Hand-over after the visit to the home-appliance brand

They sell only online and want a window cleaning robot with two round turning pads and two mist nozzles, one on each side. Their buyers live in flats and can't reach the outside of their windows. They plan 50,000 a year.

What they need:
- It works on upright, framed household glass and can be turned any way on it, spray included.
- At most 325 x 160 x 85 mm without its lead, and 1.25 kg empty, so that it can be placed with one hand.
- It takes the round cloths they already sell: microfibre 3 mm thick with an elastic hem, 145 mm across when fitted. Buyers change them without tools.
- At rest it must hold where the cloth's friction on damp glass drops to 0.3. If the mains fail, it holds on for at least 15 minutes.
- At least 50 ml of water on board, filled once for both nozzles.
- Their adapter gives 24 V and up to 5 A through a 5.5 x 2.1 mm barrel socket. The robot takes about 72 W at work.
- A 4 mm nylon safety rope is tied to it. The anchor must hold 700 N, which is a fall of 2 m into 2 m of rope.
- One button on top and a remote control.

It travels by parcel, so it must survive drops of 1 m in its carton. The returns they see now are robots that fell off, electronics wetted while filling, and cloths that stayed on the window when the robot was lifted off.

The maker is a small-appliance firm with moulding, plastic welding and assembly lines. Its suppliers do sheet metal, die casting, turning, gears, springs, rubber, foam and textile cutting, circuit boards, motors and battery packs.

---

**Holding on with two cloths**

At the mass limit, with 50 ml of water, the robot weighs 12.8 N. At a friction of 0.3 it must be pressed on with 43 N. The cloth size is given, so the area is too. I count only a circle of 126 mm under each pad, 0.025 m² for both, which calls for 1.7 kPa. I choose 2.8 kPa on the mains (70 N) and 2 kPa on the battery (50 N).

Half of ρu² gives 2.8 kPa at a tip speed of 69 m/s. A 60 mm impeller reaches that at 22,000 rpm; a 45 mm one would need 29,000. The motor draws 1.75 A at 24 V. Even without losses that is 0.018 N m, against 0.02 rated.

A fan over each pad would keep the two suctions apart. But the fan unit is 44 mm high, and on top of an 18 mm gearbox that starts 24.5 mm above the glass it would end at 87, over the limit of 85. So one fan stands between the pads and empties a flat chamber on the chassis that reaches both. The price is that a leak at one pad weakens the other; how large a leak the fan can make up for while 43 N remain has to be worked out before release. The fan motor ends 69 mm above the glass and the deck lies at 57, so I put the motor inside a lengthwise handle that rises to 77. The pads stand 150 mm apart, which leaves 5 mm between the cloths.

**Walking on a pad that slips**

One pad spins and slides while the other stands and carries the weight; then they swap. Each is pressed on with 35 N. With the body lying across the slope, its 12 N (an estimated 1.1 kg and the water, rounded up) act 75 mm from the standing pad, 0.9 N m. The spinning pad's reaction is 35 N x 0.063 m x friction, so it wins from a friction of 0.41. At 0.5 the pad takes 1.1 N m, and its seal another 0.05.

An upright motor on a spur train is the plain answer. A 385 can motor is 38 mm long plus terminals, and on the same 18 mm gearbox it passes 86 under a 2 mm cover. Spur gears would also let the pad turn back. So the motor lies flat and drives a single-start worm into 28 teeth, then 12:42 and 12:44, 359:1 in all. The motor's 10 mN m at 5,400 rpm become 1.5 N m at 15 rpm, at an assumed efficiency of 0.42. The current limit of 0.65 A allows 2.4 N m. The worm's lead angle of 5° should lock without a brake while friction stays above 0.08, which is to be tested with grease and the fan running. So the standing pad's motor has to run along while the body swings about that pad.

At that peak the last mesh carries 2.4 / 0.022 = 109 N over 8 mm of acetal. The pinion beside it is sintered, oil-filled bronze. The worm is turned brass. Its acetal wheel is moulded with a plain rim and the spur pinion, and the helical teeth are hobbed afterwards. Case and lid are glass-filled nylon mouldings that hold the gear pins at both ends. The stainless output shaft runs in two sealed 688 bearings 18 mm apart, whose loads, 109 N from the mesh and 35 N from the pad, are small against a static rating of about 0.6 kN each. Hexagons carry the torque from the gear to the shaft and on to the wheel.

**Keeping air in and water out**

The turning wheel passes under the chassis, so the chamber needs a running seal there. Bare sponge would drag; I face a soft EPDM ring with PTFE film and squeeze it by 0.5 mm. Die-cut foam rings seal the gearboxes, the fan's inlet and the chamber's lid.

For the spray, a pump would suck air whenever the robot is turned so that the water leaves its pickup. I use two piezo mesh discs fed by wicks, and a felt strip that runs through the whole tank. The discs tilt 25° towards the glass. Two tanks would mean two fillings, so one U-shaped tank wraps round the fan. Its lid and nozzle seats are clear ABS like the tank, and welded on. The filler is underneath at the waist. Its neck presses a foam gasket onto the chassis, so spilt water stays outside.

**Cloths and rope**

A hemmed cloth needs an edge to stretch over, so each sits on an acetal ring that snaps onto a PC-ABS wheel. Four lugs carry the torque and four hooks hold the ring. Suction pulls with 15 to 18 N when the robot is lifted off, and a fan that presses each pad on with 48 N would make that up to 18 x 48 / 35 = 25 N. By my estimate hooks 1 mm thick let go at 21 N or more, which is thin, and a ring left outside can fall on someone. So the hooks are 1.2 mm thick. That makes them 1.7 times as stiff, and they hold about 35 N. Snapping over the wheel's edge strains them by 3%. Acetal that is snapped often bears 2 to 4%, so the grade has to be chosen for it. The price is a firmer pull when cloths are changed.

The rope loops round a 5 mm stainless pin in the chassis, not in the cover. At 700 N the pin sees 18 MPa in double shear and, with the pull in the middle of a 12.5 mm span, 178 MPa in bending. Annealed stainless may yield from 190, so a stronger grade has to be specified. Seven ribs fan out to spread the load over the floor, at an estimated 35 MPa. For ABS that leaves little. A falling robot can kill, so the pin needs a steel bracket that spreads the pull; its size and fastening have to be worked out, and it adds mass.

**Shell, wiring and assembly**

At 50,000 a year the rigid plastic pieces are moulded. Chassis and cover are ABS, 2 mm thick, with sides drafted by 1.5°. The chassis needs one slide, for the rope's pocket. The vents are separate strips, because their side holes and sunken grips would lock the cover in its mould.

Motors, battery, discs, bearings, pins and screws are bought. The main board lies over the rear gearbox, near the lead. Keyed plugs join it to battery, fan, motors, discs and button, and no wire crosses a turning joint. A silicone tube takes the chamber's suction to a sensor. A radio receiver serves the remote. The lead's moulded grommet is clamped under the cover.

The inner units drop onto the chassis from above: chamber lid, gearboxes, fan, tank, battery, board. The cover carries vents, button and lead, and eight screws from below close it. They lie behind the cloth rings but outside the 96 mm wheels, so a repairer pulls the rings off and finds them. Seals and wheels go on from below, the rings last. For the parcel, each drive motor is screwed at its face and cradled near its far end, and the battery lies on foam inside ribs.

**Against the note**

- Size: met, 295 x 145 x 77 mm.
- Mass: not shown yet. An estimated 1.1 kg leaves 0.15 kg for the rope's bracket and any stronger fan; to be weighed with them.
- Holding at rest at a friction of 0.3: met by calculation on the mains, where 70 N give 21 N against 12.8 at the mass limit. On the battery 50 N give 15 N. Whether the 2.2 N left carry the hanging lead and rope depends on their lengths; if they don't, the fan must run faster there. The suction under real cloths is to be tested.
- Mains failure: the 15 minutes are met on estimate. Twenty minutes at 25.5 W take 8.5 of the pack's 11.1 Wh.
- Water: met, about 57 ml (31 cm² x 20 mm, less 5.5 ml for the nozzle recesses), of which the felt's fibres take a little.
- Supply: met on estimate, 2.9 A or 70 W at work and 4 A with every load at its peak. The lead ends in a plug that fits the adapter's socket.
- Rope at 700 N: missed until the pin has its steel bracket, then to be tested on moulded chassis with it.
- Cloths: 145 mm, met. The ring's grip when the robot is lifted off is to be tested, with wet cloths, and so is whether hooks that hold 35 N still let go without tools.
- Walking: missed where damp glass gives only 0.3. There the standing pad holds 10.5 N of the 12, and going across the slope takes 0.9 / (0.3 x 0.063) = 48 N per pad, a stronger fan and over 72 W. Question to the buyer: may it draw more, or wait there until the glass dries?
- Walking on drier glass, spraying at every angle, water kept out while filling, carton drops: to be tested.
- Controls: one button on top, met; the remote control is open. The receiver is on the main board, but a handset with keys for start, stop and steering isn't in the model yet and has to be chosen.
- Volume: the processes suit 50,000 a year.

Weak spots, the first and last still open: walking across the slope needs a friction of 0.41, more than clinging does, so very wet glass may stop it or let it slide down. The robot finds an edge by the motor current when it meets a frame, so frameless glass is out. The supply diode runs hot, at an estimated 115 °C at work, and a stronger fan would heat it further. More copper under it, or a MOSFET in its place, has to bring that down.

Next, as the model below has neither the bracket nor a stronger fan:
1. Draw and test the rope's bracket; release waits for it.
2. Ask about damp glass before fans are ordered.
3. Test the hooks; release waits too.

design.py (build123d, millimetres) builds the pieces and their assembly, and ends with product, the parts list, where each made piece names the folder of its shop programs. Its other words: bodies: what moves as one, the first standing still; joins: how the copies of a body hold; joints: a tree, each at 0 in the pose drawn; stops: copies that meet at the end of a range; couples: gears, screws, belts and cables; followers: pushed along until they touch; springs: their two ends; cables: drawn only; order: each copy with the way it comes from, and how far; show: about six seconds of the product at work; stands: false if it is held, hung or bolted down; mounted: what a wall, door or bench holds; yearly: how many are made in a year; spec: the ratings, loads, sizes and flows of such a product; drives: what moves each axis; tools: tool points with their payload. Part 1 of 2:

FILE: design.py
"""Twin-pad window cleaning robot with two mist nozzles. The glass is z = 0, and the button end is +y."""
import functools
import math

from build123d import *


# Shell
PAD_Y = 75
LOBE_Y, LOBE_R, WAIST_X = 74, 70, 64.5
FLOOR_Z, SEAM_Z, DECK_Z, TOP_Z = 14, 22, 57, 77  # heights
WALL, DRAFT, SIDE_DRAFT, FINE_DRAFT = 2, 1, 1.5, 0.6
FLOOR_TOP = FLOOR_Z + WALL
DECK_RY, DECK_RX, EDGE_BEVEL = 1400, 450, 3.8
ARCH_R, CROWN_R, CROWN_X, HANDLE_X, BEVEL_H, FLANK_DRAFT = 272, 150, 24, 28.8, 3, 2
EDGE_R, FOOT_R, HANDLE_END, RUN_OUT_R, RUN_OUT_SINK = 2, 1, 113, 30, 0.05
LIP_H = 2
VENT_X0, VENT_X1, VENT_STRAIGHT, VENT_TIP = 26.5, 33, 57, 69.5
VENT_HOLE, VENT_PITCH, VENT_ROWS = 1.5, 5.1, ((31.2, 15), (29.5, 14))
VENT_WALL, VENT_LAP, VENT_EAR_Z = 1.5, 3, 64
FLANK_HOLE, FLANK_ROWS = 2, ((59, 13), (62, 12), (65, 13))
BUTTON_BASE, BUTTON_APEX, BUTTON_X, BUTTON_R, BEZEL_W = 76.8, 88.6, 7, 6.5, 1.6
BUTTON_Y, BUTTON_PLAY, SWITCH_TRAVEL, SWITCH_BODY, SWITCH_H = 81, 0.5, 0.3, 3.5, 5  # strokes and switch
SPRING_OD, SPRING_WIRE, SPRING_L, SPRING_FREE = 5, 0.5, 5, 6.7  # 3.4 N of preload keep the key from rocking
SOUND_Y, SOUND_PITCH, SOUND_HOLE = -91, 3, 2.4
CORD_Y, CORD_D, GROMMET_D, GROMMET_TOP = -132, 4.5, 9.4, 57
GROMMET_SEAT, GROMMET_LIP, CLAMP_Z, CLAMP_T, CLAMP_FORK = 46.3, 1.2, 43.3, 1.5, 3.5
PLUG_AT, PLUG_D = (85, -174), 12
NOZZLE_Z, NOZZLE_W, NOZZLE_TILT = 36, 16, 25  # the jets meet the glass 65 beside the waist

# Thread-forming screws: size, pilot hole, clearance hole, boss
BIG, BIG_PILOT, BIG_HOLE, BIG_BOSS = 2.9, 2.3, 3.3, 6
SMALL, SMALL_PILOT, SMALL_HOLE, SMALL_BOSS = 2.2, 1.7, 2.6, 4.8
RIB_R, CRUSH = 0.8, 0.04  # crush ribs

# Pads
CLOTH_R, CLOTH_T, CLOTH_H = 72.5, 3, 11.5
HEM_R, ELASTIC_TOP = 53, 13
RING_R, RING_BORE, SHELF_Z, SHELF_T, RING_RIBS = CLOTH_R - CLOTH_T, 36, 5.5, 1.6, 16
HOOKS, HOOK_ARC, HOOK_T, HOOK_TOP, BARB = 4, 7, 1.2, 12.6, 0.6
BARB_SLOPE, BARB_PLAY, BARB_LAND = 20, 0.15, 0.2  # the barb's holding face, its room over the wheel, and its tip
LUG_W, LUG_T, LUG_TOP, LUG_LEAD, WINDOW_ARC, FUNNEL_TOP, FUNNEL_LEAD = 7.7, 1.6, 13.1, 2, 12.6, 12.8, 1.6
WHEEL_R, WHEEL_TOP, HUB_Z, SHAFT_Z, AIR_R, AIR_D = 48, 11, 8.5, 9, 17, 9.5
SEAL_R0, SEAL_R1, SEAL_T, SLIP_T = 40, 43, 3, 0.5
PIPS, PIP_R, PIP_H = 48, 63, 0.6

# Suction chamber
CHAMBER_R, PORT_R, LID_Z, LID_TOP, UNIT_Z = 24, 19, 21, 23, 24.5
GASKET_T, GASKET_W, SQUEEZE, PORT_GASKET_W = 2, 4, 0.75, 5
BARB_AT, BARB_TOP, TUBE_BORE, TUBE_D = (12.5, -44.5), 31, 2.5, 4

# Gearbox, about the pad's axis with +y outward
WORM_MODULE, WORM_D, WORM_TEETH, WORM_HUB, WORM_LENGTH, WORM_X = 0.8, 9.2, 28, 4.5, 19.5, -14
FIRST_MODULE, FIRST_PINION, FIRST_WHEEL = 0.8, 12, 42
LAST_MODULE, LAST_PINION, LAST_WHEEL = 1, 12, 44
SHIFT, BACKLASH, WORM_BACKLASH, TIP_ROOM = 0.35, 0.08, 0.06, 0.85
MIDDLE_ANGLE, WORM_WHEEL_ANGLE = 175, 85
CASE_WALL, CASE_FLOOR, SPLIT_Z, CASE_ROOF, CASE_TOP, EAR_T = 1.8, 26.5, 30, 41, 42.5, 2
SPIGOT_D, SPIGOT_Z = 20, 16.5
BEARING_ID, BEARING_OD, BEARING_W, BEARING_Z, END_FLOAT = 8, 16, 5, (18, 36), 0.2  # 688 ball bearing
PIN_D, PIN_L, PIN_Z, PIN_SEAT, PIN_BOSS, GEAR_BORE = 4, 20, 24.3, 3.96, 7.5, 4.15
OUTPUT_Z, OUTPUT_W, OUTPUT_RIM = 27.5, 8, 18
MIDDLE_Z, MIDDLE_PINION_W, MIDDLE_WHEEL_W = 27, 9, 4.5
WORM_WHEEL_Z, WORM_WHEEL_W, WORM_PINION_W = 30.6, 4.6, 5.4
COLLAR_D, NOSE_D, WHEEL_HEX, GEAR_HEX, TAP_DEPTH, DRILL_DEPTH = 10, 7.8, 7, 8.5, 9, 12
MOTOR_X, MOTOR_Z, MOTOR_WALL = -9, 33.5, 2
MOTOR_D, MOTOR_L, MOTOR_BOSS, MOTOR_HOLES, MOTOR_SHAFT, SHAFT_OUT = 27.7, 37.8, 10, 16, 2.3, 18  # 385 can motor
WORM_BORE, WORM_BORE_DEPTH = 2.25, 14.5
CASE_MOUNTS = [(23, 21.3), (-34, -20.5), (-22, 56.2)]
CASE_SCREWS = [(20, -20), (-43.6, 29)]

# Fan
BOWL_R, BOWL_TOP, FAN_TOP, INLET_D, INLET_WALL, VANES = 36.8, 38, 42, 27.4, 1.5, 11
IMPELLER_R, EYE_R, BLADES, BLADE_Z, BLADE_H, DISC_T, SHROUD_T, SHROUD_H = 30, 12, 9, 28.7, 6, 1.5, 1.2, 5
FAN_MOTOR_D, FAN_MOTOR_L, FAN_MOTOR_Z, FAN_BOSS, FAN_PCD, FAN_SHAFT, FAN_TAP = 36, 26, 42.85, 10, 25, 3, 6
BUSH_D, BUSH_L, BUSH_Z, BUSH_BORE, LAND_R, DIRECTOR = 5.5, 7.5, 1.5, 2.95, 25, 0.4

# Tank and nozzles
TANK_X, TANK_IN, TANK_Y0, TANK_Y1, TANK_Z, TANK_TOP, TANK_WALL, FOOT_Z = 56, 38, -40, 48.5, 25.2, 46.8, 1.5, 18.5
SEAT_X, SEAT_T, SEAT_H, SEAT_D, SEAT_OD, NICHE_W, PORT = 51.7, 1.2, 4.9, 18.2, 21, 23, (11, 10.4, 3)
WELD_W, WELD_LEAN, LID_WELD_IN, SEAT_WELD_R = 0.7, 35, 1.05, 9.6  # foot, flanks and places of the energy directors
FLANGE_X, FLANGE_T, FLANGE_W, BEZEL_FOOT = 60.6, 1.25, 20.2, 7.3
DISC_D, MESH_T, DISC_RING_T, WICK_D, WICK_SEAT, WICK_L, FELT, FELT_Z = 16, 0.7, 3.4, 8, 7.4, 8.5, 6, 36
FILL_AT, FILL_D, FILL_OD, PLUG_FLANGE, BREATHER = (50.2, 17.6), 7, 10.6, 1.5, 0.2

# Anchor of the safety rope
EYE_AT, EYE_W, EYE_Z, EYE_H, EYE_ROOF, EYE_BOSS = (0, -137.2), 16, 18, 7, 27.5, 8.6
EYE_PIN_D, EYE_PIN_L, EYE_PIN_Z, EYE_HEAD = 5, 18, 13, (8, 2)  # ISO 2341 clevis pin
STAYS, STAY_W, STAY_TOP = ((0, 35), (20, 41), (42, 57), (61, 48.5)), 1.8, 24  # angles and lengths of the ribs that fan out from the pin

# Battery and boards
BATTERY, BATTERY_AT, BATTERY_Z, SWELL = (24, 52, 29), (42.5, 76.2), 17.5, 2.4
CUSHION, CUSHION_AT, CUSHION_TURN = (6, 24, 6), (41, 71), 30  # it lies where the deck is level
BOARD, BOARD_AT, BOARD_Z, BOARD_T = (100, 55), (0, -75.5), 45.5, 1.6
KEY_BOARD, KEY_BOARD_AT, KEY_BOARD_TOP = (44, 38), (0, 78), 52
SENSOR_AT, KEY_SOCKET_AT = (12.5, -64), (0, 63)
SOCKETS = {  # place, turn and ways of the main board's JST PH sockets
    "mist left": (-21, -56, 90, 2), "rear motor": (-21, -66, 90, 2), "mist right": (21, -56, 90, 2), "front motor": (21, -66, 90, 2),
    "button": (4, -53, 0, 4)}
BATTERY_SOCKET_AT, FAN_SOCKET_AT = (20.5, -77.5), (-10, -53)  # JST XH
SUPPLY_AT, SUPPLY_PITCH, SUPPLY_L, SUPPLY_Z = (-18, -73.5), 3.96, 15.4, 4.7  # JST VH, side entry


def tan(angle):
    return math.tan(math.radians(angle))


def polar(r, angle, about=(0, 0)):
    return about[0] + r * math.cos(math.radians(angle)), about[1] + r * math.sin(math.radians(angle))


def sag(r, d):
    return r - math.sqrt(r * r - d * d)


def corners(x, y):
    return [(i * x, k * y) for k in (1, -1) for i in (1, -1)]


def both_ends(spots):
    """Places of the front gearbox, and the same on the rear one, in the product's frame."""
    return [(k * x, k * (PAD_Y + y)) for k in (1, -1) for x, y in spots]


def deck_z(x, y):
    return DECK_Z - sag(DECK_RY, y) - sag(DECK_RX, x)


def arch_z(x, y):
    return TOP_Z - sag(CROWN_R, x) - sag(ARCH_R - sag(CROWN_R, x), y)


# Screw places
COVER_SCREWS, COVER_BOSS_Z = corners(60.6, 66) + corners(47, 113), 38
LID_SCREWS = corners(31, 41)
FAN_SCREWS = corners(*polar(41.5, 40))
TANK_SCREWS = [(46.5, 36), (-46.5, 36), (46.5, -26), (-46.5, -26)]
BOARD_SCREWS = [(x, y) for y in (-52, -95) for x in (46, -46)]
VENT_SCREWS = corners(20, 40)
KEY_SCREWS = [(18.5, BUTTON_Y), (-18.5, BUTTON_Y)]
CLAMP_SCREWS = [(10, CORD_Y - 2), (-10, CORD_Y - 2)]

BUTTON_TRAVEL = BUTTON_PLAY + SWITCH_TRAVEL
SPRING_Z = KEY_BOARD_TOP + SWITCH_BODY
WAIST_R = (LOBE_Y**2 + WAIST_X**2 - LOBE_R**2) / (2 * (LOBE_R - WAIST_X))
MIDDLE_AT = polar(LAST_MODULE * (LAST_PINION + LAST_WHEEL) / 2, MIDDLE_ANGLE)
WORM_WHEEL_AT = polar(FIRST_MODULE * (FIRST_PINION + FIRST_WHEEL) / 2, WORM_WHEEL_ANGLE, MIDDLE_AT)
WORM_WHEEL_R = WORM_MODULE * WORM_TEETH / 2
MOTOR_Y = WORM_WHEEL_AT[1] + WORM_WHEEL_R + WORM_D / 2
WORM_LEAD = math.pi * WORM_MODULE
LEAD_ANGLE = math.degrees(math.atan(WORM_MODULE / WORM_D))
WHEEL_LEAD = 2 * math.pi * WORM_WHEEL_R / tan(LEAD_ANGLE)
ARCH_AXIS = Axis((0, 0, TOP_Z - ARCH_R), (1, 0, 0))
DECK_AXIS = Axis((0, 0, DECK_Z - DECK_RY), (1, 0, 0))
ON_BASE = (Align.CENTER, Align.CENTER, Align.MIN)
NOZZLES = [Rot(0, 0, turn) * Pos(SEAT_X, 0, NOZZLE_Z) * Rot(0, 90 + NOZZLE_TILT, 0) for turn in (0, 180)]  # on the seats' floors: z along the jet, x downward
CUT = Mode.SUBTRACT


# Features

def prism(sketch, z0, z1, draft=DRAFT, mode=Mode.ADD):
    """The sketch, drawn from z0 to z1 and narrowing by the draft on its way."""
    way = Vector(0, 0, abs(z1 - z0))
    solids = [Solid.extrude_taper(f, way, draft) if draft else Solid.extrude(f, way) for f in sketch.faces()]
    add([(s.mirror(Plane.XY) if z1 < z0 else s).moved(Pos(0, 0, z0)) for s in solids], mode=mode)


def posts(spots, d, root, tip, draft=FINE_DRAFT, mode=Mode.ADD):
    """Round bosses or holes that are d across at their tip. Root and tip are heights, or functions of the place."""
    solids = []
    for x, y in spots:
        a, b = (z(x, y) if callable(z) else z for z in (root, tip))
        at, h = Plane((x, y, a), x_dir=(1, 0, 0), z_dir=(0, 0, b - a)), abs(b - a)
        solids.append(Solid.make_cone(d / 2 + h * tan(draft), d / 2, h, at) if draft else Solid.make_cylinder(d / 2, h, at))
    add(solids, mode=mode)


def holes(spots, d, z0, z1):
    posts(spots, d, z0, z1, 0, CUT)


def pilots(spots, d, mouth, floor):
    """Cored holes for thread-forming screws, d across near their middle."""
    posts(spots, d - 0.1, mouth, floor, mode=CUT)


def turned(points, at=Location(), arc=360, mode=Mode.ADD):
    """A section of (radius, height) points, revolved about z of that place."""
    section = Face(Wire.make_polygon([(r, 0, z) for r, z in points]))
    solid = Solid.revolve(section, arc, Axis.Z).rotate(Axis.Z, -arc / 2 % 180 - 180 if arc < 360 else 0)
    add([solid.moved(p) for p in (at if isinstance(at, list) else [at])], mode=mode)


def ridge(r0, r1, root, tip, at=Location()):
    lean = abs(tip - root) * tan(DRAFT)
    turned([(r0 - lean, root), (r1 + lean, root), (r1, tip), (r0, tip)], at)


def crush_ribs(r, root, tip):
    """Six round ribs in a moulded seat, which give way to a bearing of radius r."""
    lead = tip - math.copysign(0.6, tip - root)
    turned([(0, root), (RIB_R, root), (RIB_R, lead), (RIB_R - 0.3, tip), (0, tip)], [turn * Pos(r + RIB_R - CRUSH, 0) for turn in around(6)])


def around(count, start=0):
    return [Rot(0, 0, start + 360 * k / count) for k in range(count)]


def copies(piece, places):
    return [place * piece for place in places]


def box(w, l, at=(0, 0), r=0):
    with BuildSketch() as s, Locations(at):
        RectangleRounded(w, l, r) if r else Rectangle(w, l)
    return s.sketch


def bars(pairs, w):
    """Round-ended ribs or ears between pairs of places."""
    with BuildSketch() as s:
        for a, b in pairs:
            SlotCenterPoint(((a[0] + b[0]) / 2, (a[1] + b[1]) / 2), b, w)
    return s.sketch


def level(part, z):
    return part.edges().filter_by(lambda e: abs((e @ 0.1).Z - z) + abs((e @ 0.6).Z - z) < 0.001)


def hexagon(across):
    with BuildSketch() as s:
        RegularPolygon(across / 2, 6, major_radius=False)
    return s.sketch


# Skin

def plan(inset):
    """The waisted outline at the seam."""
    r = LOBE_R - inset
    x, y = polar(r, -math.degrees(math.atan2(LOBE_Y, WAIST_X + WAIST_R)), (0, LOBE_Y))
    with BuildSketch() as s:
        with BuildLine():
            for k in (1, -1):
                ThreePointArc((k * x, k * y), (0, k * (LOBE_Y + r)), (-k * x, k * y))
                ThreePointArc((k * x, y), (k * (WAIST_X - inset), 0), (k * x, -y))
        make_face()
    return s.sketch


def dome(axis, top, across, half, turn):
    """All that lies under a surface which is curved both ways."""
    with BuildPart() as p:
        with BuildSketch(Plane.XZ) as s:
            with BuildLine():
                z = top - half**2 / (2 * across)
                Bezier((-half, z), (0, 2 * top - z), (half, z))
                Polyline((half, z), (half, -20), (-half, -20), (-half, z))
            make_face()
        revolve(s.sketch.rotate(axis, -turn), axis, 2 * turn)
    return p.part


@functools.cache
def under_deck(depth):
    return dome(DECK_AXIS, DECK_Z - depth, DECK_RX - depth, 90, 8)


@functools.cache
def under_arch(depth):
    return dome(ARCH_AXIS, TOP_Z - depth, CROWN_R - depth, 60, 40)


def handle_section(depth, low=DECK_Z - 7):
    """Across the handle's middle: crown, chamfers and flanks."""
    x0, x1 = CROWN_X - 0.35 * depth, HANDLE_X - depth
    z0 = TOP_Z - depth - sag(CROWN_R - depth, x0)
    z1 = z0 - (x1 - x0) * BEVEL_H / (HANDLE_X - CROWN_X)
    foot = x1 + (z1 - low) * tan(FLANK_DRAFT)
    with BuildSketch() as s:
        with BuildLine():
            ThreePointArc((-x0, z0), (0, TOP_Z - depth), (x0, z0))
            Polyline((x0, z0), (x1, z1), (foot, low), (-foot, low), (-x1, z1), (-x0, z0))
        make_face()
        if not depth:
            fillet(s.vertices().filter_by(lambda v: v.Y > DECK_Z), WALL)
    return s.sketch


def handle(depth):
    revolve(handle_section(depth).rotate(Axis.X, 90).rotate(ARCH_AXIS, -26), ARCH_AXIS, 52)


def handle_foot(part, depth, within):
    return [e for e in part.edges() if abs((m := e @ 0.5).X) < within and abs(m.Y) < HANDLE_END + 5 and abs(m.Z + depth - deck_z(m.X, m.Y)) < 0.05]


def run_out():
    """The soft blend in which the handle's crown dies into the deck."""
    with BuildPart() as p:
        add(under_deck(RUN_OUT_SINK))
        handle(RUN_OUT_SINK)
        fillet(handle_foot(p, RUN_OUT_SINK, 1), RUN_OUT_R)
        prism(box(2 * CROWN_X + 2, RUN_OUT_R, (0, HANDLE_END)), DECK_Z - 10, TOP_Z, 0, Mode.INTERSECT)
    return p.part


@functools.cache
def skin(depth):
    """The cover as one solid, or the room that lies so deep inside it."""
    with BuildPart() as p:
        prism(plan(depth - depth * tan(SIDE_DRAFT)), SEAM_Z - depth, DECK_Z + 5, SIDE_DRAFT)
        add(under_deck(depth), mode=Mode.INTERSECT)
        chamfer(p.faces().sort_by(Axis.Z)[-1].edges(), EDGE_BEVEL - depth / 2)
        if not depth:
            fillet(p.faces().sort_by(Axis.Z)[-1].edges(), EDGE_R)
        handle(depth)
        if not depth:
            fillet(handle_foot(p, 0, VENT_X1), FOOT_R)
            add(copies(run_out(), around(2)))
    return p.part


def vent_outline(inset, x0=VENT_X0):
    x1, tip = VENT_X1 - inset, VENT_TIP - inset
    with BuildSketch() as s:
        with BuildLine():
            Polyline((VENT_X0 + 1, tip), (x0, tip), (x0, -tip), (VENT_X0 + 1, -tip))
            Line((x1, -VENT_STRAIGHT), (x1, VENT_STRAIGHT))
            RadiusArc((x1, VENT_STRAIGHT), (VENT_X0 + 1, tip), -22)
            RadiusArc((x1, -VENT_STRAIGHT), (VENT_X0 + 1, -tip), 22)
        make_face()
    return s.sketch


def triangle(grow):
    """The button's outline."""
    with BuildSketch() as s:
        Polygon((-BUTTON_X, BUTTON_BASE), (BUTTON_X, BUTTON_BASE), (0, BUTTON_APEX), align=None)
        offset(amount=BUTTON_R + grow)
    return s.sketch


def arched(width, foot):
    """The nozzle bezel's outline, drawn along the jet."""
    with BuildSketch() as s:
        with BuildLine():
            side = width / 2 + foot * tan(2)
            Polyline((0, -width / 2), (foot, -side), (foot, side), (0, width / 2))
            ThreePointArc((0, width / 2), (-width / 2, 0), (0, -width / 2))
        make_face()
    with BuildPart() as p:
        prism(s.sketch, SEAT_H, SEAT_H + 15, FINE_DRAFT)
    return p.part


def eye_outline(grow):
    """Round the rope's pin, and on out through the end of the shell."""
    return bars([(EYE_AT, (0, EYE_AT[1] - 20))], EYE_W + 2 * grow)


def make_cover():
    with BuildPart() as backing:  # ribs behind the walls that the fingers squeeze
        prism(bars([((x * 0.6, y), (x, y)) for x, y in corners(CROWN_X + 0.4, 13)], 1), DECK_Z + 3, TOP_Z, -FINE_DRAFT)
        add(under_arch(1.5), mode=Mode.INTERSECT)
    with BuildPart() as room:
        add(skin(WALL))
        prism(box(1.2, 6, (0, EYE_AT[1] - 5.3)), EYE_PIN_Z + EYE_PIN_L + EYE_HEAD[1] + 0.3, DECK_Z, -FINE_DRAFT, CUT)  # rib that keeps the rope's pin down
    with BuildPart() as p:
        add(skin(0))
        add(room.part, mode=CUT)
        add(backing.part)
        prism(plan(WALL / 2), SEAM_Z - 0.5, SEAM_Z + LIP_H + 0.2, mode=CUT)  # rebate for the chassis's lip
        # Bosses
        for spots, boss, pilot, z, roof in (
                (COVER_SCREWS, BIG_BOSS, BIG_PILOT, COVER_BOSS_Z, deck_z), (CLAMP_SCREWS, SMALL_BOSS, SMALL_PILOT, CLAMP_Z, deck_z),
                (VENT_SCREWS, SMALL_BOSS, SMALL_PILOT, VENT_EAR_Z, arch_z), (KEY_SCREWS, SMALL_BOSS, SMALL_PILOT, KEY_BOARD_TOP, arch_z)):
            posts(spots, boss, lambda x, y: roof(x, y) - 1.1, z)
            pilots(spots, pilot, z, lambda x, y: roof(x, y) - 1.7)
        posts([(0, CORD_Y)], GROMMET_D + 3, deck_z(0, CORD_Y) - 1, GROMMET_SEAT)
        # Openings
        holes([(0, CORD_Y)], GROMMET_D + 0.1, SEAM_Z, TOP_Z)
        holes([polar(SOUND_PITCH, 90 * k, (0, SOUND_Y)) for k in range(4)], SOUND_HOLE, DECK_Z - 5, TOP_Z)
        prism(triangle(0.1), KEY_BOARD_TOP + 1, TOP_Z, FINE_DRAFT, CUT)
        for turn, nozzle in zip(around(2), NOZZLES):
            prism(vent_outline(0).moved(turn), DECK_Z - 7, TOP_Z, 0, CUT)
            add(arched(NOZZLE_W + 0.3, 2 * BEZEL_FOOT).moved(nozzle), mode=CUT)
        prism(eye_outline(WALL + 0.3), SEAM_Z - 1, EYE_ROOF + 0.2, mode=CUT)  # notch for the rope's anchor
    return p.part


def vent_holes(rows):
    return [(at, (k - (count - 1) / 2) * VENT_PITCH) for at, count in rows for k in range(count)]


def make_vent_strip():
    """The right strip: a perforated ledge in the deck, and a sunken wall in the handle's flank that the fingers grip."""
    with BuildPart() as wall:
        with BuildSketch(Plane.XZ) as s:
            add(handle_section(WALL + 0.1, DECK_Z - 12))
            x, low, high = HANDLE_X - WALL - VENT_WALL, DECK_Z - 12, TOP_Z
            Polygon((x + 0.8, low), (VENT_X1, low), (VENT_X1, high), (x - 0.3, high), align=None, mode=Mode.INTERSECT)
        revolve(s.sketch.rotate(ARCH_AXIS, -18), ARCH_AXIS, 36)
    with BuildPart() as flange:
        prism(box(VENT_X1 + VENT_LAP - VENT_X0, 2 * TOP_Z, ((VENT_X0 + VENT_X1 + VENT_LAP) / 2, 0)), DECK_Z - 12, DECK_Z, 0)
        add(under_deck(WALL + 0.05), mode=Mode.INTERSECT)
    with BuildPart() as p:
        prism(vent_outline(0.15), DECK_Z - 12, DECK_Z, 0)
        add(under_deck(0.1), mode=Mode.INTERSECT)
        add([wall.part, flange.part])
        add(under_deck(WALL + VENT_WALL - 0.2), mode=CUT)
        with BuildSketch() as ends:
            tip = VENT_TIP + VENT_LAP
            Polygon((CROWN_X, -tip), (VENT_X0 + 3, -tip + 0.3), (VENT_X1 + 2, -VENT_STRAIGHT - 3), (VENT_X1 + 2, VENT_STRAIGHT + 3), (VENT_X0 + 3, tip - 0.3), (CROWN_X, tip), align=None)
        extrude(ends.sketch, TOP_Z, mode=Mode.INTERSECT)
        holes(vent_holes(VENT_ROWS), VENT_HOLE, DECK_Z - 8, DECK_Z + 1)
        with BuildSketch(Plane.YZ.offset(CROWN_X)), Locations([(y, z) for z, y in vent_holes(FLANK_ROWS)]):
            Circle(FLANK_HOLE / 2)
        extrude(amount=4, mode=CUT)
        for x, y in VENT_SCREWS[::2]:  # forked ears
            with BuildSketch(Plane.YZ.offset(x + 6)), Locations((y, VENT_EAR_Z - VENT_WALL / 2)):
                Rectangle(7.6, VENT_WALL + 12 * tan(FINE_DRAFT))
            extrude(amount=-9, taper=FINE_DRAFT)
            prism(bars([((x - 6, y), (x, y))], SMALL_HOLE - 0.2), VENT_EAR_Z - 2, VENT_EAR_Z + 1, 0, CUT)
    return p.part


def layer(sketch, top, bottom, draft=FINE_DRAFT):
    """The part of an upright prism that lies between two depths under the handle's top."""
    with BuildPart() as p:
        prism(sketch, KEY_BOARD_TOP, TOP_Z, draft)
        add(under_arch(top), mode=Mode.INTERSECT)
        add(under_arch(bottom), mode=CUT)
    return p.part


BEZEL_LEGS = [(-6, BUTTON_BASE - BUTTON_R - 1), (6, BUTTON_BASE - BUTTON_R - 1), (0, BUTTON_APEX + BUTTON_R + 1)]


def make_button_bezel():
    """Smoked, so that the lamps under it show through."""
    with BuildPart() as p:
        add(layer(triangle(0), -0.3, WALL + 0.6))
        add(layer(triangle(2.1), WALL + 0.02, WALL + 1.2))  # flange and legs
        posts(BEZEL_LEGS, 2, lambda x, y: arch_z(x, y) - WALL - 0.7, KEY_BOARD_TOP)
        prism(triangle(-BEZEL_W), KEY_BOARD_TOP, TOP_Z, FINE_DRAFT, CUT)
    return p.part


def make_button_key():
    with BuildPart() as seat:
        prism(bars([(polar(2.5, a, (0, BUTTON_Y)), polar(-2.5, a, (0, BUTTON_Y))) for a in (0, 90)], 1.1), SPRING_Z + SPRING_L, TOP_Z, -FINE_DRAFT)
        add(under_arch(0.6), mode=Mode.INTERSECT)
    with BuildPart() as p:
        add(layer(triangle(-BEZEL_W - 0.25), -0.6, WALL + 1.8))
        add(layer(triangle(-0.3), WALL + 1.2, WALL + 2.3))  # flange, stem and the spring's seat
        add(layer(triangle(-BEZEL_W - 1.5), 1.2, WALL + 4), mode=CUT)
        posts([(0, BUTTON_Y)], 2.6, arch_z(0, BUTTON_Y) - 0.6, KEY_BOARD_TOP + SWITCH_H + BUTTON_PLAY)
        add(seat.part)
        with BuildSketch() as relief, Locations((0, BUTTON_Y - 0.5)):
            Circle(4.6)
            Circle(3.4, mode=CUT)
            Rectangle(3.6, 6, align=(Align.CENTER, Align.MIN), mode=CUT)
            with Locations((0, 3)):
                SlotOverall(5.6, 1.2, rotation=90)
        add(layer(relief.sketch, -1, -0.15, 0), mode=CUT)
    return p.part


def make_button_spring():
    return washer(SPRING_OD - 2 * SPRING_WIRE, SPRING_OD, SPRING_L)


def make_grommet():
    with BuildPart() as p:
        r, flange, top = GROMMET_D / 2, GROMMET_SEAT - CLAMP_Z + 0.3, GROMMET_TOP - CLAMP_Z + 0.3
        turned([(CORD_D / 2, 0), (r + GROMMET_LIP, 0), (r + GROMMET_LIP, flange), (r, flange), (r, top), (CORD_D / 2, top)])
        fillet(p.edges().filter_by(GeomType.CIRCLE).group_by(Axis.Z)[-1].sort_by(SortBy.RADIUS)[-1], 2)
    return p.part


def make_cord_clamp():
    spots = [(x, y - CORD_Y) for x, y in CLAMP_SCREWS]
    with BuildPart() as p:
        prism(bars([spots], 7), 0, CLAMP_T, 0)
        posts([(0, 0)], GROMMET_D + 3.6, 0, CLAMP_T, 0)
        split(bisect_by=Plane.XZ.offset(-CLAMP_FORK))  # the fork ends 2 short of the rear motor
        holes(spots, SMALL_HOLE, 0, CLAMP_T)
        prism(bars([((0, 0), (0, 8))], CORD_D - 0.6), 0, CLAMP_T, 0, CUT)  # pinches the sheath
    return p.part


# Chassis and suction chamber

def stadium(r):
    return bars([((0, -PAD_Y), (0, PAD_Y))], 2 * r)


def fence(outline, r0, r1, root, tip, draft=DRAFT):
    """A drafted rib that runs round between outline(r0) and outline(r1)."""
    with BuildPart() as p:
        prism(outline(r1), root, tip, draft)
        prism(outline(r0), tip, root, draft, CUT)
    return p.part


PADS = [(0, PAD_Y), (0, -PAD_Y)]
TOWERS = [(COVER_SCREWS, COVER_BOSS_Z, 6.2, BIG_HOLE), (TANK_SCREWS, FOOT_Z, 5.2, SMALL_HOLE)]  # hollow from below: places, top, bore, hole
PILLARS = [(FAN_SCREWS, BOWL_TOP - EAR_T, BIG_BOSS, BIG_PILOT), (both_ends(CASE_MOUNTS), SPLIT_Z - EAR_T, BIG_BOSS, BIG_PILOT),
           (BOARD_SCREWS, BOARD_Z, SMALL_BOSS + 0.4, SMALL_PILOT), (LID_SCREWS, LID_Z, SMALL_BOSS, SMALL_PILOT)]
PILOT_DEPTH = 11


def rope_pocket():
    """It opens through the end of the shell, and its half-round back leads a rope of up to 5 round the pin."""
    with BuildPart() as p:
        with BuildSketch(Plane.XZ.offset(-EYE_AT[1])) as section, Locations((0, EYE_Z + EYE_H / 2)):
            RectangleRounded(EYE_W, EYE_H, 2)
        extrude(amount=40, taper=-FINE_DRAFT)
        revolve(split(section.sketch, Plane.YZ, mode=Mode.PRIVATE), Axis((*EYE_AT, 0), (0, 0, 1)), 180)
    return p.part


def rope_anchor():
    """A tower on the chassis's rim, with a lug of 5 or more at each end of the pin and deep ribs that spread a fall over the floor: 35 MPa at 700 N."""
    with BuildSketch() as outline:
        add(eye_outline(WALL + 0.2))
        add(plan(0.3), mode=Mode.INTERSECT)
    with BuildPart() as stays:
        for angle, length in STAYS:
            for way in sorted({90 + angle, 90 - angle}):
                prism(bars([(polar(EYE_W / 2, way, EYE_AT), polar(length, way, EYE_AT))], STAY_W), FLOOR_TOP, STAY_TOP, FINE_DRAFT)
        r = MOTOR_D / 2 + 0.3  # they dip under the rear motor
        turned([(0, -r), (r, -0.5), (r, MOTOR_L + 0.5), (0, MOTOR_L + r)], Pos(-MOTOR_X - MOTOR_L, -PAD_Y - MOTOR_Y, MOTOR_Z) * Rot(0, 90, 0), mode=CUT)
    with BuildPart() as p:
        prism(outline.sketch, FLOOR_TOP, EYE_ROOF)
        chamfer(level(p, EYE_ROOF).filter_by(lambda e: (e @ 0.5).Y > EYE_AT[1] - 4), 2)
        posts([EYE_AT], EYE_BOSS, EYE_ROOF - 1, EYE_PIN_Z + EYE_PIN_L)
        posts([EYE_AT], EYE_BOSS + 1, FLOOR_TOP, EYE_PIN_Z)
        add(stays.part)
    return p.part


def make_chassis():
    with BuildPart() as p:
        prism(plan(0), SEAM_Z, FLOOR_Z, SIDE_DRAFT)
        chamfer(p.faces().sort_by(Axis.Z)[0].edges(), 1.2)
        prism(plan(WALL / 2 + 0.15), SEAM_Z, SEAM_Z + LIP_H)
        prism(plan(WALL + 0.2), SEAM_Z + LIP_H, FLOOR_TOP, mode=CUT)
        fillet(level(p, FLOOR_TOP), 1)
        for k in (1, -1):
            prism(box(8, NOZZLE_W + 8, (k * WAIST_X, 0)), SEAM_Z + LIP_H, SEAM_Z, mode=CUT)
        # Groove for the chamber's gasket, and the seats of the wheel seals
        for r in (CHAMBER_R - GASKET_W / 2 - 1.4, CHAMBER_R + GASKET_W / 2 + 0.2):
            add(fence(stadium, r, r + 1.2, FLOOR_TOP, FLOOR_TOP + GASKET_T))
        for r in (SEAL_R0 - 1.3, SEAL_R1 + 0.1):
            ridge(r, r + 1.2, FLOOR_Z, FLOOR_Z - 1.5, [Pos(*at) for at in PADS])
        holes(PADS, 2 * PORT_R, FLOOR_Z, FLOOR_TOP)
        # Battery pocket, motor cradles and floor ribs
        (x, y), w, l = BATTERY_AT, (BATTERY[0] + SWELL) / 2 + 0.7, BATTERY[1] / 2 + 1.3
        pocket = [((x - w, y - 18), (x - w, y + 6)), ((x + w, y - 2), (x + w, y + 20)), *(((x - 6, y + k * l), (x + 6, y + k * l)) for k in (1, -1))]
        prism(bars(pocket, 1.4), FLOOR_TOP, FLOOR_TOP + 8)
        for k in (1, -1):
            x, y = k * (MOTOR_X + MOTOR_L - 9), k * (PAD_Y + MOTOR_Y)
            prism(box(1.4, 18, (x, y)), FLOOR_TOP, MOTOR_Z - 10.5)
            with Locations(Pos(x, y, MOTOR_Z) * Rot(0, 90, 0)):
                Cylinder(MOTOR_D / 2 + 0.05, 3, mode=CUT)
        ribs = [((CHAMBER_R + 3, y), (WAIST_X - 2, y)) for y in (-7, 7)] + [((CHAMBER_R + 3, y), (WAIST_X + 0.4, y)) for y in (-46, 46)]
        for turn in around(2):
            prism(bars(ribs, 1.2).moved(turn), FLOOR_TOP, FLOOR_TOP + 1.6)
        # Screw towers and pillars
        for spots, top, bore, hole in TOWERS:
            posts(spots, bore + 3, FLOOR_TOP, top)
            posts(spots, bore, FLOOR_Z, top - WALL, mode=CUT)
            holes(spots, hole, top - WALL, top)
        for spots, top, boss, pilot in PILLARS:
            posts(spots, boss, FLOOR_TOP, top)
            pilots(spots, pilot, top, max(top - PILOT_DEPTH, FLOOR_TOP - 0.6))
            if top - PILOT_DEPTH > FLOOR_TOP + 2:
                posts(spots, boss - 2.6, FLOOR_Z, top - PILOT_DEPTH - 1.5, mode=CUT)
        feet = level(p, FLOOR_TOP).filter_by(GeomType.CIRCLE).filter_by(lambda e: e.is_closed and SMALL_BOSS / 2 < e.radius < BIG_BOSS)
        fillet(feet, 0.6)
        holes([FILL_AT], FILL_D + 0.9, FLOOR_Z, FLOOR_TOP)
        add(rope_anchor())
        add(rope_pocket(), mode=CUT)
        holes([EYE_AT], EYE_PIN_D + 0.1, EYE_PIN_Z, EYE_PIN_Z + EYE_PIN_L)
    return p.part


def make_chamber_gasket():
    with BuildPart() as p:
        prism(stadium(CHAMBER_R + GASKET_W / 2), 0, GASKET_T, 0)
        prism(stadium(CHAMBER_R - GASKET_W / 2), 0, GASKET_T, 0, CUT)
    return p.part


PORTS = [(PADS, SPIGOT_D), ([(0, 0)], INLET_D + 2 * INLET_WALL)]
TONGUE_Z = FLOOR_TOP + GASKET_T - SQUEEZE


def make_chamber_lid():
    with BuildPart() as p:
        prism(stadium(CHAMBER_R + 1), LID_Z, LID_TOP)
        add(fence(stadium, CHAMBER_R - 0.8, CHAMBER_R + 0.8, LID_Z, TONGUE_Z))
        prism(bars([LID_SCREWS[:2], LID_SCREWS[2:]], 6.5), LID_Z, LID_TOP)
        holes(LID_SCREWS, SMALL_HOLE, LID_Z, LID_TOP)
        for spots, d in PORTS:
            r = d / 2 + PORT_GASKET_W + 0.6
            ridge(r, r + 1.2, LID_TOP, UNIT_Z, [Pos(*at) for at in spots])
            holes(spots, d + 0.5, LID_Z, LID_TOP)
        posts([BARB_AT], 2.8, LID_TOP, BARB_TOP, 1.5)  # nipple for the pressure sensor's tube
        posts([BARB_AT], 1.1, LID_Z, BARB_TOP, mode=CUT)
    return p.part


def sealing_bead(spigot_d):
    r = (spigot_d + PORT_GASKET_W) / 2
    ridge(r - 0.7, r + 0.7, UNIT_Z, LID_TOP + GASKET_T - SQUEEZE)


def washer(bore, outside, thickness):
    with BuildPart() as p:
        Cylinder(outside / 2, thickness, align=ON_BASE)
        holes([(0, 0)], bore, 0, thickness)
    return p.part


def make_case_gasket():
    return washer(SPIGOT_D + 0.2, SPIGOT_D + 2 * PORT_GASKET_W, GASKET_T)


def make_fan_gasket():
    d = INLET_D + 2 * INLET_WALL
    return washer(d + 0.2, d + 2 * PORT_GASKET_W, GASKET_T)


def make_wheel_seal():
    """Soft closed-cell EPDM sponge, 15 kPa at a quarter of its thickness. Squeezed by 0.5, it presses with 10 N."""
    return washer(2 * SEAL_R0, 2 * SEAL_R1, SEAL_T)


def make_slip_ring():
    """The seal's facing, on which the wheel runs with a drag of 0.05 N m: PTFE film, etched on its back so that it takes glue."""
    return washer(2 * SEAL_R0, 2 * SEAL_R1, SLIP_T)


def make_filler_gasket():
    """Between the tank's neck and the chassis, so that spilt water stays outside."""
    return washer(FILL_D + 0.7, FILL_D + 6.4, GASKET_T)


def make_battery_pad():
    """Double-sided foam tape. The pocket's ribs stand off the pack, so that it can swell by 10%."""
    with BuildPart() as p:
        prism(box(BATTERY[0], BATTERY[1], r=2), 0, GASKET_T, 0)
    return p.part


def make_battery_cushion():
    """The cover's smooth underside presses it onto the pack, whose height may stray by 1."""
    with BuildPart() as p:
        prism(box(*CUSHION[:2], r=2), 0, CUSHION[2], 0)
    return p.part


# Gearbox

def teeth(module, count, shift=0, backlash=BACKLASH):
    """An involute gear of 20 degrees, with a tooth on +x."""
    pitch = module * count / 2
    base, tip, root = pitch * math.cos(math.radians(20)), pitch + module * (1 + shift), pitch - module * (1.25 - shift)

    def half(r):
        pressure = math.acos(base / max(r, base))
        return math.degrees((module * (math.pi / 2 + 2 * shift * tan(20)) - backlash) / (2 * pitch) + tan(20) - math.radians(20) - math.tan(pressure) + pressure)

    start = root if root > base - 0.1 else base
    flank, step, edges = (start, (start + tip) / 2, tip), 360 / count, []
    for a in (step * k for k in range(count)):
        for side in (-1, 1):
            edges.append(Edge.make_three_point_arc(*(polar(r, a + side * half(r)) for r in flank)))
            if start > root:
                edges.append(Edge.make_line(polar(root, a + side * half(root)), polar(start, a + side * half(start))))
        edges.append(Edge.make_three_point_arc(polar(tip, a - half(tip)), polar(tip, a), polar(tip, a + half(tip))))
        edges.append(Edge.make_three_point_arc(polar(root, a + half(root)), polar(root, a + step / 2), polar(root, a + step - half(root))))
    face = Face(Wire(edges))
    return Sketch([face if face.normal_at().Z > 0 else -face])


def case_room(grow):
    """The room that the gears and the worm take, in plan."""
    left, right = WORM_WHEEL_AT[0] - WORM_WHEEL_R - 1.8, MOTOR_X - CASE_WALL
    with BuildSketch() as s:
        Circle(LAST_MODULE * (LAST_WHEEL / 2 + 1 - SHIFT) + TIP_ROOM)
        with Locations(MIDDLE_AT):
            Circle(FIRST_MODULE * (FIRST_WHEEL / 2 + 1 - SHIFT) + TIP_ROOM)
        Polygon((left, 0), (right, 0), (right, MOTOR_Y + 11.2), (left, MOTOR_Y + 11.2), align=None)
        far = s.vertices().group_by(Axis.Y)[-1].sort_by(Axis.X)
        inner = [v for v in s.vertices() if v.Y < MOTOR_Y]
        fillet(far[0], 12)
        fillet(s.vertices().group_by(Axis.Y)[-1].sort_by(Axis.X)[-1], 0.6)
        fillet([v for v in s.vertices() if any((v.center() - w.center()).length < 0.01 for w in inner)], 3)
        if grow:
            offset(amount=grow)
    return s.sketch


def case_ears(spots, w):
    inward = [(0, 0), MIDDLE_AT, (WORM_WHEEL_AT[0], MOTOR_Y), (WORM_WHEEL_AT[0], WORM_WHEEL_AT[1] + 5)]
    return bars([(min(inward, key=lambda c: math.dist(c, at)), at) for at in spots], w)


PINS = [MIDDLE_AT, WORM_WHEEL_AT]
MOTOR_WALL_W, MOTOR_WALL_TOP = 23.6, CASE_ROOF - 0.2


def make_gear_case():
    with BuildPart() as p:
        prism(case_room(CASE_WALL), SPLIT_Z, UNIT_Z)
        prism(case_ears(CASE_MOUNTS, 8), SPLIT_Z, SPLIT_Z - EAR_T)
        prism(case_ears(CASE_SCREWS, 5.6), SPLIT_Z, UNIT_Z + 0.5)
        prism(case_room(0), SPLIT_Z, CASE_FLOOR, mode=CUT)
        fillet(level(p, CASE_FLOOR), 0.45)
        holes(CASE_MOUNTS, BIG_HOLE, UNIT_Z, SPLIT_Z)
        holes(CASE_SCREWS, SMALL_PILOT, UNIT_Z, SPLIT_Z)
        # Spigot with the lower bearing's seat, whose close foot keeps air from passing the ribs
        posts([(0, 0)], SPIGOT_D - 0.1, UNIT_Z, SPIGOT_Z)
        sealing_bead(SPIGOT_D)
        r, z = BEARING_OD / 2, BEARING_Z[0] - END_FLOAT
        turned([(0, SPIGOT_Z), (r - 1.1, SPIGOT_Z), (r - 1.1, z), (r + 0.04, z), (r + 0.05, z + 1.2), (r + 0.15, z + 1.5), (r + 0.25, CASE_FLOOR), (0, CASE_FLOOR)], mode=CUT)
        crush_ribs(r, z, z + BEARING_W + 1)
        # Seats of the gear pins, which the lid shuts in
        posts(PINS, PIN_BOSS, UNIT_Z, PIN_Z - 1)
        posts([MIDDLE_AT], PIN_BOSS, CASE_FLOOR, MIDDLE_Z - 0.1)
        posts([WORM_WHEEL_AT], PIN_BOSS, CASE_FLOOR, WORM_WHEEL_Z - 0.1)
        holes(PINS, PIN_SEAT, PIN_Z, SPLIT_Z + 1)
        # Wall that takes the face of a 385 motor
        for z, lean in ((UNIT_Z, 0), (MOTOR_WALL_TOP, 1)):
            with BuildSketch(Plane.XY.offset(z)), Locations((MOTOR_X, MOTOR_Y)):
                Rectangle(MOTOR_WALL + (MOTOR_Z - z) * tan(0.55), MOTOR_WALL_W - 0.6 * lean, align=(Align.MAX, Align.CENTER))
        loft()
        with BuildSketch(Plane.YZ.offset(MOTOR_X)), Locations((MOTOR_Y, MOTOR_Z)):
            r = MOTOR_BOSS / 2 + 0.05
            Circle(r)
            Polygon((-r, 0), (r, 0), (r + 0.3, 8), (-r - 0.3, 8), align=None)
            with GridLocations(MOTOR_HOLES, 0, 2, 1):
                Circle(1.4)
        extrude(amount=-MOTOR_WALL - 0.3, mode=CUT)
    return p.part


def make_gear_lid():
    with BuildPart() as p:
        prism(case_room(CASE_WALL), SPLIT_Z, CASE_TOP, FINE_DRAFT)
        prism(case_ears(CASE_MOUNTS, 8), SPLIT_Z, SPLIT_Z + EAR_T)
        prism(case_ears(CASE_SCREWS, 5.6), SPLIT_Z, SPLIT_Z + EAR_T)
        prism(case_room(0), SPLIT_Z, CASE_ROOF, FINE_DRAFT, CUT)
        fillet(level(p, CASE_ROOF), 0.4)
        prism(box(5, MOTOR_WALL_W + 0.1, (MOTOR_X, MOTOR_Y)), SPLIT_Z, MOTOR_WALL_TOP + 0.1, mode=CUT)
        holes(CASE_MOUNTS, BIG_HOLE, SPLIT_Z, SPLIT_Z + EAR_T)
        holes(CASE_SCREWS, SMALL_HOLE, SPLIT_Z, SPLIT_Z + EAR_T)
        # Seat of the upper bearing; the caps over it and over the pins carry the main board
        r, z = BEARING_OD / 2, BEARING_Z[1]
        posts([(0, 0)], SPIGOT_D - 0.4, CASE_ROOF, z + 0.3)
        posts([(0, 0)], BEARING_OD + 0.4, CASE_TOP, BOARD_Z, DRAFT)
        turned([(0, z), (r + 0.22, z), (r + 0.15, CASE_ROOF), (r - 1.3, CASE_ROOF), (r - 1.4, BOARD_Z - 1.5), (0, BOARD_Z - 1.5)], mode=CUT)
        crush_ribs(r, CASE_ROOF, z + 0.4)
        posts(PINS, PIN_BOSS, CASE_TOP, BOARD_Z)
        posts(PINS, PIN_BOSS, CASE_ROOF, CASE_ROOF - 0.1, 0)
        r, end = PIN_SEAT / 2, PIN_Z + PIN_L + 0.2
        turned([(0, CASE_ROOF - 0.3), (r + 0.4, CASE_ROOF - 0.3), (r, CASE_ROOF + 0.2), (r, end), (0, end)], [Pos(*at) for at in PINS], mode=CUT)
    return p.part


WORM_TIP, WORM_ROOT, WORM_HUB_D = WORM_D / 2 + WORM_MODULE, WORM_D / 2 - 1.25 * WORM_MODULE, 7
WORM_BEVEL = WORM_TIP - WORM_HUB_D / 2


def worm_gap(r):
    return WORM_LEAD / 2 + WORM_BACKLASH + 2 * (r - WORM_D / 2) * tan(20)


def make_worm():
    """One start, right-handed. The groove crosses +x at z = 0 and at each lead."""
    with BuildPart() as groove:
        section = Face(Wire.make_polygon([(r, 0, k * worm_gap(r) / 2) for r, k in ((WORM_ROOT, -1), (WORM_TIP + 0.2, -1), (WORM_TIP + 0.2, 1), (WORM_ROOT, 1))]))
        sweep(section, Edge.make_helix(WORM_LEAD, WORM_LEAD, WORM_D / 2), is_frenet=True)
    with BuildPart() as p:
        hub = WORM_HUB_D / 2
        turned([(0, 0), (hub, 0), (hub, WORM_HUB), (WORM_TIP, WORM_HUB + WORM_BEVEL), (WORM_TIP, WORM_LENGTH - WORM_BEVEL), (hub, WORM_LENGTH),
                (0, WORM_LENGTH)], Rot(0, 0, 90))
        for k in range(1, 9):
            add(groove.part.moved(Pos(0, 0, k * WORM_LEAD)), mode=CUT, clean=False)
        r = WORM_BORE / 2
        turned([(0, 0), (r + 0.3, 0), (r, 0.3), (r, WORM_BORE_DEPTH), (0, WORM_BORE_DEPTH + r / tan(59))], mode=CUT)
    return p.part


WHEEL_TWIST = 360 * WORM_WHEEL_W / WHEEL_LEAD


def worm_wheel_body(rim):
    with BuildPart() as p:
        add(rim)
        prism(teeth(FIRST_MODULE, FIRST_PINION, SHIFT), WORM_WHEEL_W, WORM_WHEEL_W + WORM_PINION_W, 0)
        turned([(3.7, 0), (8.6, 0), (8.5, 2.7), (3.8, 2.7)], mode=CUT)
        holes([(0, 0)], GEAR_BORE, 0, WORM_WHEEL_W + WORM_PINION_W)
    return p.part


def make_worm_wheel():
    """Helical teeth for the worm, and the first spur pinion above them."""
    outline = teeth(WORM_MODULE, WORM_TEETH, 0, WORM_BACKLASH)
    with BuildPart() as rim:
        loft([outline.face(), outline.face().moved(Pos(0, 0, WORM_WHEEL_W) * Rot(0, 0, WHEEL_TWIST))], ruled=True)
    return worm_wheel_body(rim.part)


def make_middle_gear():
    with BuildPart() as p:
        prism(teeth(LAST_MODULE, LAST_PINION, SHIFT), 0, MIDDLE_PINION_W, 0)
        prism(teeth(FIRST_MODULE, FIRST_WHEEL, -SHIFT), MIDDLE_PINION_W, MIDDLE_PINION_W + MIDDLE_WHEEL_W, 0)
        holes([(0, 0)], GEAR_BORE, 0, MIDDLE_PINION_W + MIDDLE_WHEEL_W)
    return p.part


def make_output_gear():
    with BuildPart() as p:
        prism(teeth(LAST_MODULE, LAST_WHEEL, -SHIFT), 0, OUTPUT_W, 0)
        for face, web in ((0, OUTPUT_W / 2 - 1.3), (OUTPUT_W, OUTPUT_W / 2 + 1.3)):
            turned([(6.9, face), (OUTPUT_RIM + 0.1, face), (OUTPUT_RIM, web), (7, web)], mode=CUT)
        prism(bars([(polar(6.5, a), polar(OUTPUT_RIM + 0.4, a)) for a in range(30, 360, 60)], 1.5), 0.5, OUTPUT_W - 0.5, 0)
        prism(hexagon(GEAR_HEX - 0.04), 0, OUTPUT_W, 0, CUT)  # the flats carry the torque, and collar and bearing shut the gear in
    return p.part


JOURNAL_D, BREAK = BEARING_ID, 0.3  # js5 seat of the 688 bearings
SHAFT_L = BEARING_Z[1] + BEARING_W - SHAFT_Z
SHAFT_STEPS = [z - SHAFT_Z for z in (BEARING_Z[0] + BREAK, BEARING_Z[0] + BEARING_W, OUTPUT_Z, BEARING_Z[1])]  # ends of: wheel's hexagon, lower journal, collar, gear's hexagon


def make_output_shaft():
    """Its nose passes freely through the lower bearing, and ends 0.5 inside the wheel's hub: the screw clamps hub and inner ring to the collar."""
    hex_end, lower, collar, upper = SHAFT_STEPS
    nose, r, big = NOSE_D / 2, JOURNAL_D / 2, COLLAR_D / 2
    with BuildPart() as p:
        turned([(0, 0), (nose - BREAK, 0), (nose, BREAK), (nose, hex_end - BREAK), (r, hex_end), (r, lower), (big, lower), (big, upper), (r, upper),
                (r, SHAFT_L - BREAK), (r - BREAK, SHAFT_L), (0, SHAFT_L)])
        for across, z0, z1 in ((WHEEL_HEX, 0, hex_end), (GEAR_HEX, collar, upper)):
            with BuildSketch(Plane.XY.offset(z0)):
                Circle(COLLAR_D)
                RegularPolygon(across / 2, 6, major_radius=False, mode=CUT)
            extrude(amount=z1 - z0, mode=CUT)
        turned([(0, 0), (2, 0), (2, TAP_DEPTH), (1.65, TAP_DEPTH), (1.65, DRILL_DEPTH), (0, DRILL_DEPTH + 1.65 / tan(59))], mode=CUT)  # M4
    return p.part


# Pads

RING_TOP, CATCH_R = CLOTH_H - CLOTH_T, RING_BORE - 0.15
BARB_Z = WHEEL_TOP + BARB_PLAY + BARB * tan(BARB_SLOPE)

def make_wheel():
    """Its plate is smooth round the windows, so that the ring's lugs slide on it until they drop in.."""
    plate, top, low = WHEEL_TOP - WALL, BEARING_Z[0], SHELF_Z - 0.5
    with BuildPart() as p:
        turned([(6.2, HUB_Z), (6.3, low), (7.6, low), (7.7, plate), (WHEEL_R - 2, plate), (WHEEL_R - 1.9, SHELF_Z), (WHEEL_R - 0.9, SHELF_Z),
                (WHEEL_R - 0.05, SHELF_Z + 0.9), (WHEEL_R, plate + 1), (WHEEL_R - 0.05, WHEEL_TOP), (6.4, WHEEL_TOP), (6.3, top - 2), (5.3, top), (0, top), (0, HUB_Z)])
        count = 2 * HOOKS
        spokes = [180 / count + 360 * k / count for k in range(count)]
        prism(bars([(polar(7.3, a), polar(RING_BORE - 4.5, a)) for a in spokes], 1.5), plate, low + 0.2)
        holes([polar(AIR_R, 360 * k / count) for k in range(count)], AIR_D, plate, WHEEL_TOP)
        turned([(CATCH_R - 0.5, plate), (RING_BORE + 2.5, plate), (RING_BORE + 2.5, WHEEL_TOP), (CATCH_R, WHEEL_TOP), (CATCH_R, plate + 0.9)], around(count), WINDOW_ARC, CUT)
        for end in (HUB_Z, top):
            prism(hexagon(WHEEL_HEX + 0.04), (HUB_Z + top) / 2, end, -FINE_DRAFT, CUT)
    return p.part


def make_cloth_ring():
    """It is fitted by feel: the funnel centres it on the wheel's rim, the pointed lugs clock it, and the hooks catch last.."""
    r, low, mid = RING_BORE, CLOTH_T, CLOTH_H / 2
    with BuildPart() as lug:
        for z, thick, wide in ((SHELF_Z, LUG_T + 0.15, LUG_W + 0.1), (WHEEL_TOP - 0.3, LUG_T, LUG_W - 0.05), (LUG_TOP, LUG_T / 2, LUG_W - 2 * LUG_LEAD)):
            with BuildSketch(Plane.XY.offset(z)), Locations((r + 1.1, 0)):
                Rectangle(thick, wide)
        loft(ruled=True)
    with BuildPart() as p:
        with BuildSketch(Plane.XZ):
            with BuildLine():
                turn, under = RING_R - (mid - low), SHELF_Z - SHELF_T
                Polyline((turn, RING_TOP), (turn - 0.1, low + SHELF_T), (60, low + SHELF_T), (51, SHELF_Z), (r, SHELF_Z), (r + 0.05, under), (51, under), (60, low), (turn, low))
                ThreePointArc((turn, low), (RING_R, mid), (turn, RING_TOP))
            make_face()
        revolve(axis=Axis.Z)
        bore = WHEEL_R + 0.3
        turned([(bore - 0.1, SHELF_Z), (bore + FUNNEL_LEAD + 0.65, SHELF_Z), (bore + FUNNEL_LEAD + 0.5, FUNNEL_TOP), (bore + FUNNEL_LEAD, FUNNEL_TOP), (bore, FUNNEL_TOP - 2.2)])
        prism(bars([(polar(bore + 1.5, a), polar(RING_R - 2.2, a)) for a in (360 * (k + 0.5) / RING_RIBS for k in range(RING_RIBS))], 1.2), low + SHELF_T - 0.2, RING_TOP - 0.4)
        posts([polar(PIP_R, 360 * k / PIPS) for k in range(PIPS)], 0.8, low, low - PIP_H, 30)  # they bite into the cloth and take it round
        add([lug.part.moved(turn) for turn in around(HOOKS, 180 / HOOKS)])  # they carry the torque
        # The barbs keep the ring on against the suction when the robot is lifted off the glass; a firm pull takes it off for washing.
        tip = CATCH_R - BARB
        turned([(r, SHELF_Z), (r + HOOK_T, SHELF_Z), (r + HOOK_T - 0.25, HOOK_TOP), (tip + 0.55, HOOK_TOP), (tip, BARB_Z + BARB_LAND),
                (tip, BARB_Z), (CATCH_R + 0.05, BARB_Z - (BARB + 0.05) * tan(BARB_SLOPE))], around(HOOKS), HOOK_ARC)
    return p.part


def make_cloth():
    mid = CLOTH_H / 2
    turn = CLOTH_R - mid
    with BuildPart() as p:
        with BuildSketch(Plane.XZ):
            with BuildLine():
                Polyline((turn, 0), (0, 0), (0, CLOTH_T), (turn, CLOTH_T))
                ThreePointArc((turn, CLOTH_T), (RING_R, mid), (turn, RING_TOP))
                Polyline((turn, RING_TOP), (HEM_R, RING_TOP), (HEM_R, ELASTIC_TOP), (HEM_R + CLOTH_T, ELASTIC_TOP), (HEM_R + CLOTH_T, CLOTH_H), (turn, CLOTH_H))
                ThreePointArc((turn, CLOTH_H), (CLOTH_R, mid), (turn, 0))
            make_face()
        revolve(axis=Axis.Z)
    return p.part


# Fan

def fan_ears():
    return bars([((x * 0.9, y * 0.9), (x, y)) for x, y in FAN_SCREWS], 7.5)


def make_fan_bowl():
    r, floor = INLET_D / 2, UNIT_Z + 1.8
    with BuildPart() as p:
        prism(fan_ears(), BOWL_TOP, BOWL_TOP - EAR_T)
        turned([(0, LID_Z + 0.5), (r + INLET_WALL - 0.1, LID_Z + 0.5), (r + INLET_WALL, UNIT_Z), (BOWL_R - 3, UNIT_Z), (BOWL_R - 0.2, UNIT_Z + 2.8), (BOWL_R, BOWL_TOP), (0, BOWL_TOP)])
        turned([(0, LID_Z), (r, LID_Z), (r + 0.1, floor), (BOWL_R - 3.8, floor), (BOWL_R - 2, floor + 1.8), (BOWL_R - 1.8, BOWL_TOP), (0, BOWL_TOP)], mode=CUT)
        sealing_bead(INLET_D + 2 * INLET_WALL)
        holes(FAN_SCREWS, BIG_HOLE, BOWL_TOP - EAR_T, BOWL_TOP)
    return p.part


FAN_MOTOR_SCREWS = [polar(FAN_PCD / 2, a) for a in (90, 210, 330)]


def make_fan_top():
    """The motor's plate, joined to the rim by the vanes between which the air leaves upward."""
    r, plate = IMPELLER_R, FAN_TOP - WALL
    with BuildPart() as p:
        prism(fan_ears(), BOWL_TOP, BOWL_TOP + EAR_T)
        holes([(0, 0)], 2 * BOWL_R - 3, BOWL_TOP, FAN_TOP)
        turned([(BOWL_R - 3, BOWL_TOP - 1.2), (BOWL_R - 2.2, BOWL_TOP - 1.2), (BOWL_R - 1.9, BOWL_TOP - 0.8), (BOWL_R - 1.9, BOWL_TOP), (BOWL_R, BOWL_TOP), (BOWL_R - 0.1, FAN_TOP), (BOWL_R - 2, FAN_TOP), (BOWL_R - 3, BOWL_TOP)])
        turned([(FAN_BOSS / 2 + 0.1, plate), (r - 1.6, plate), (r - 1.5, BOWL_TOP), (r, BOWL_TOP), (r - 0.1, FAN_TOP), (FAN_BOSS / 2 + 0.1, FAN_TOP)])
        prism(bars([(polar(r - 0.8, a), polar(BOWL_R - 1.3, a + 12)) for a in (360 * k / VANES for k in range(VANES))], 1.3), BOWL_TOP, FAN_TOP - 0.2)
        holes(FAN_SCREWS, BIG_HOLE, BOWL_TOP, BOWL_TOP + EAR_T)
        posts(FAN_MOTOR_SCREWS, BIG_BOSS, FAN_TOP, FAN_MOTOR_Z)  # the screws clamp through these, and not through the rubber
        holes(FAN_MOTOR_SCREWS, 3.4, plate, FAN_MOTOR_Z)
    return p.part


def make_motor_damper():
    with BuildPart() as p:
        add(washer(FAN_BOSS + 1, FAN_MOTOR_D, 1))
        holes(FAN_MOTOR_SCREWS, BIG_BOSS + 0.5, 0, 1)
    return p.part


SHROUD_PEGS = [polar(20, 38 + 360 * k / 3) for k in range(3)]


def blade_line(width, start=0, end=1):
    with BuildSketch() as s:
        SlotArc(Edge.make_three_point_arc(polar(EYE_R + 1, 0), SHROUD_PEGS[0], polar(IMPELLER_R - 0.8, 68)).trim(start, end), width)
    return s.sketch


def weld_line(width):
    return blade_line(width, 0.1, 0.95)


def make_impeller():
    """Back plate, hub and backward-curved blades, moulded over the bush from three gates round the hub; z = 0 is the blades' free edge.
    Welded and on its motor, it is balanced to G6.3 by paring the land on its back."""
    with BuildPart() as p:
        top, r = BLADE_H + DISC_T, BUSH_D / 2
        turned([(0, 0), (r, 0), (r + 1.4, BUSH_Z), (r + 1.5, BLADE_H - 1), (r + 2.5, BLADE_H), (IMPELLER_R, BLADE_H), (IMPELLER_R, top), (r + 1.5, top),
                (r + 1.4, BUSH_Z + BUSH_L), (r, BUSH_Z + BUSH_L), (r, BUSH_Z), (0, BUSH_Z)])
        ridge(LAND_R - 0.6, LAND_R + 0.6, top, top + 1.2)
        for turn in around(BLADES):
            prism(blade_line(1.2).moved(turn), BLADE_H, 0, FINE_DRAFT)
            prism(weld_line(0.7).moved(turn), 0, -DIRECTOR, 25)  # energy director
        posts(SHROUD_PEGS, 1.8, BLADE_H, -SHROUD_T + 0.1)
    return p.part
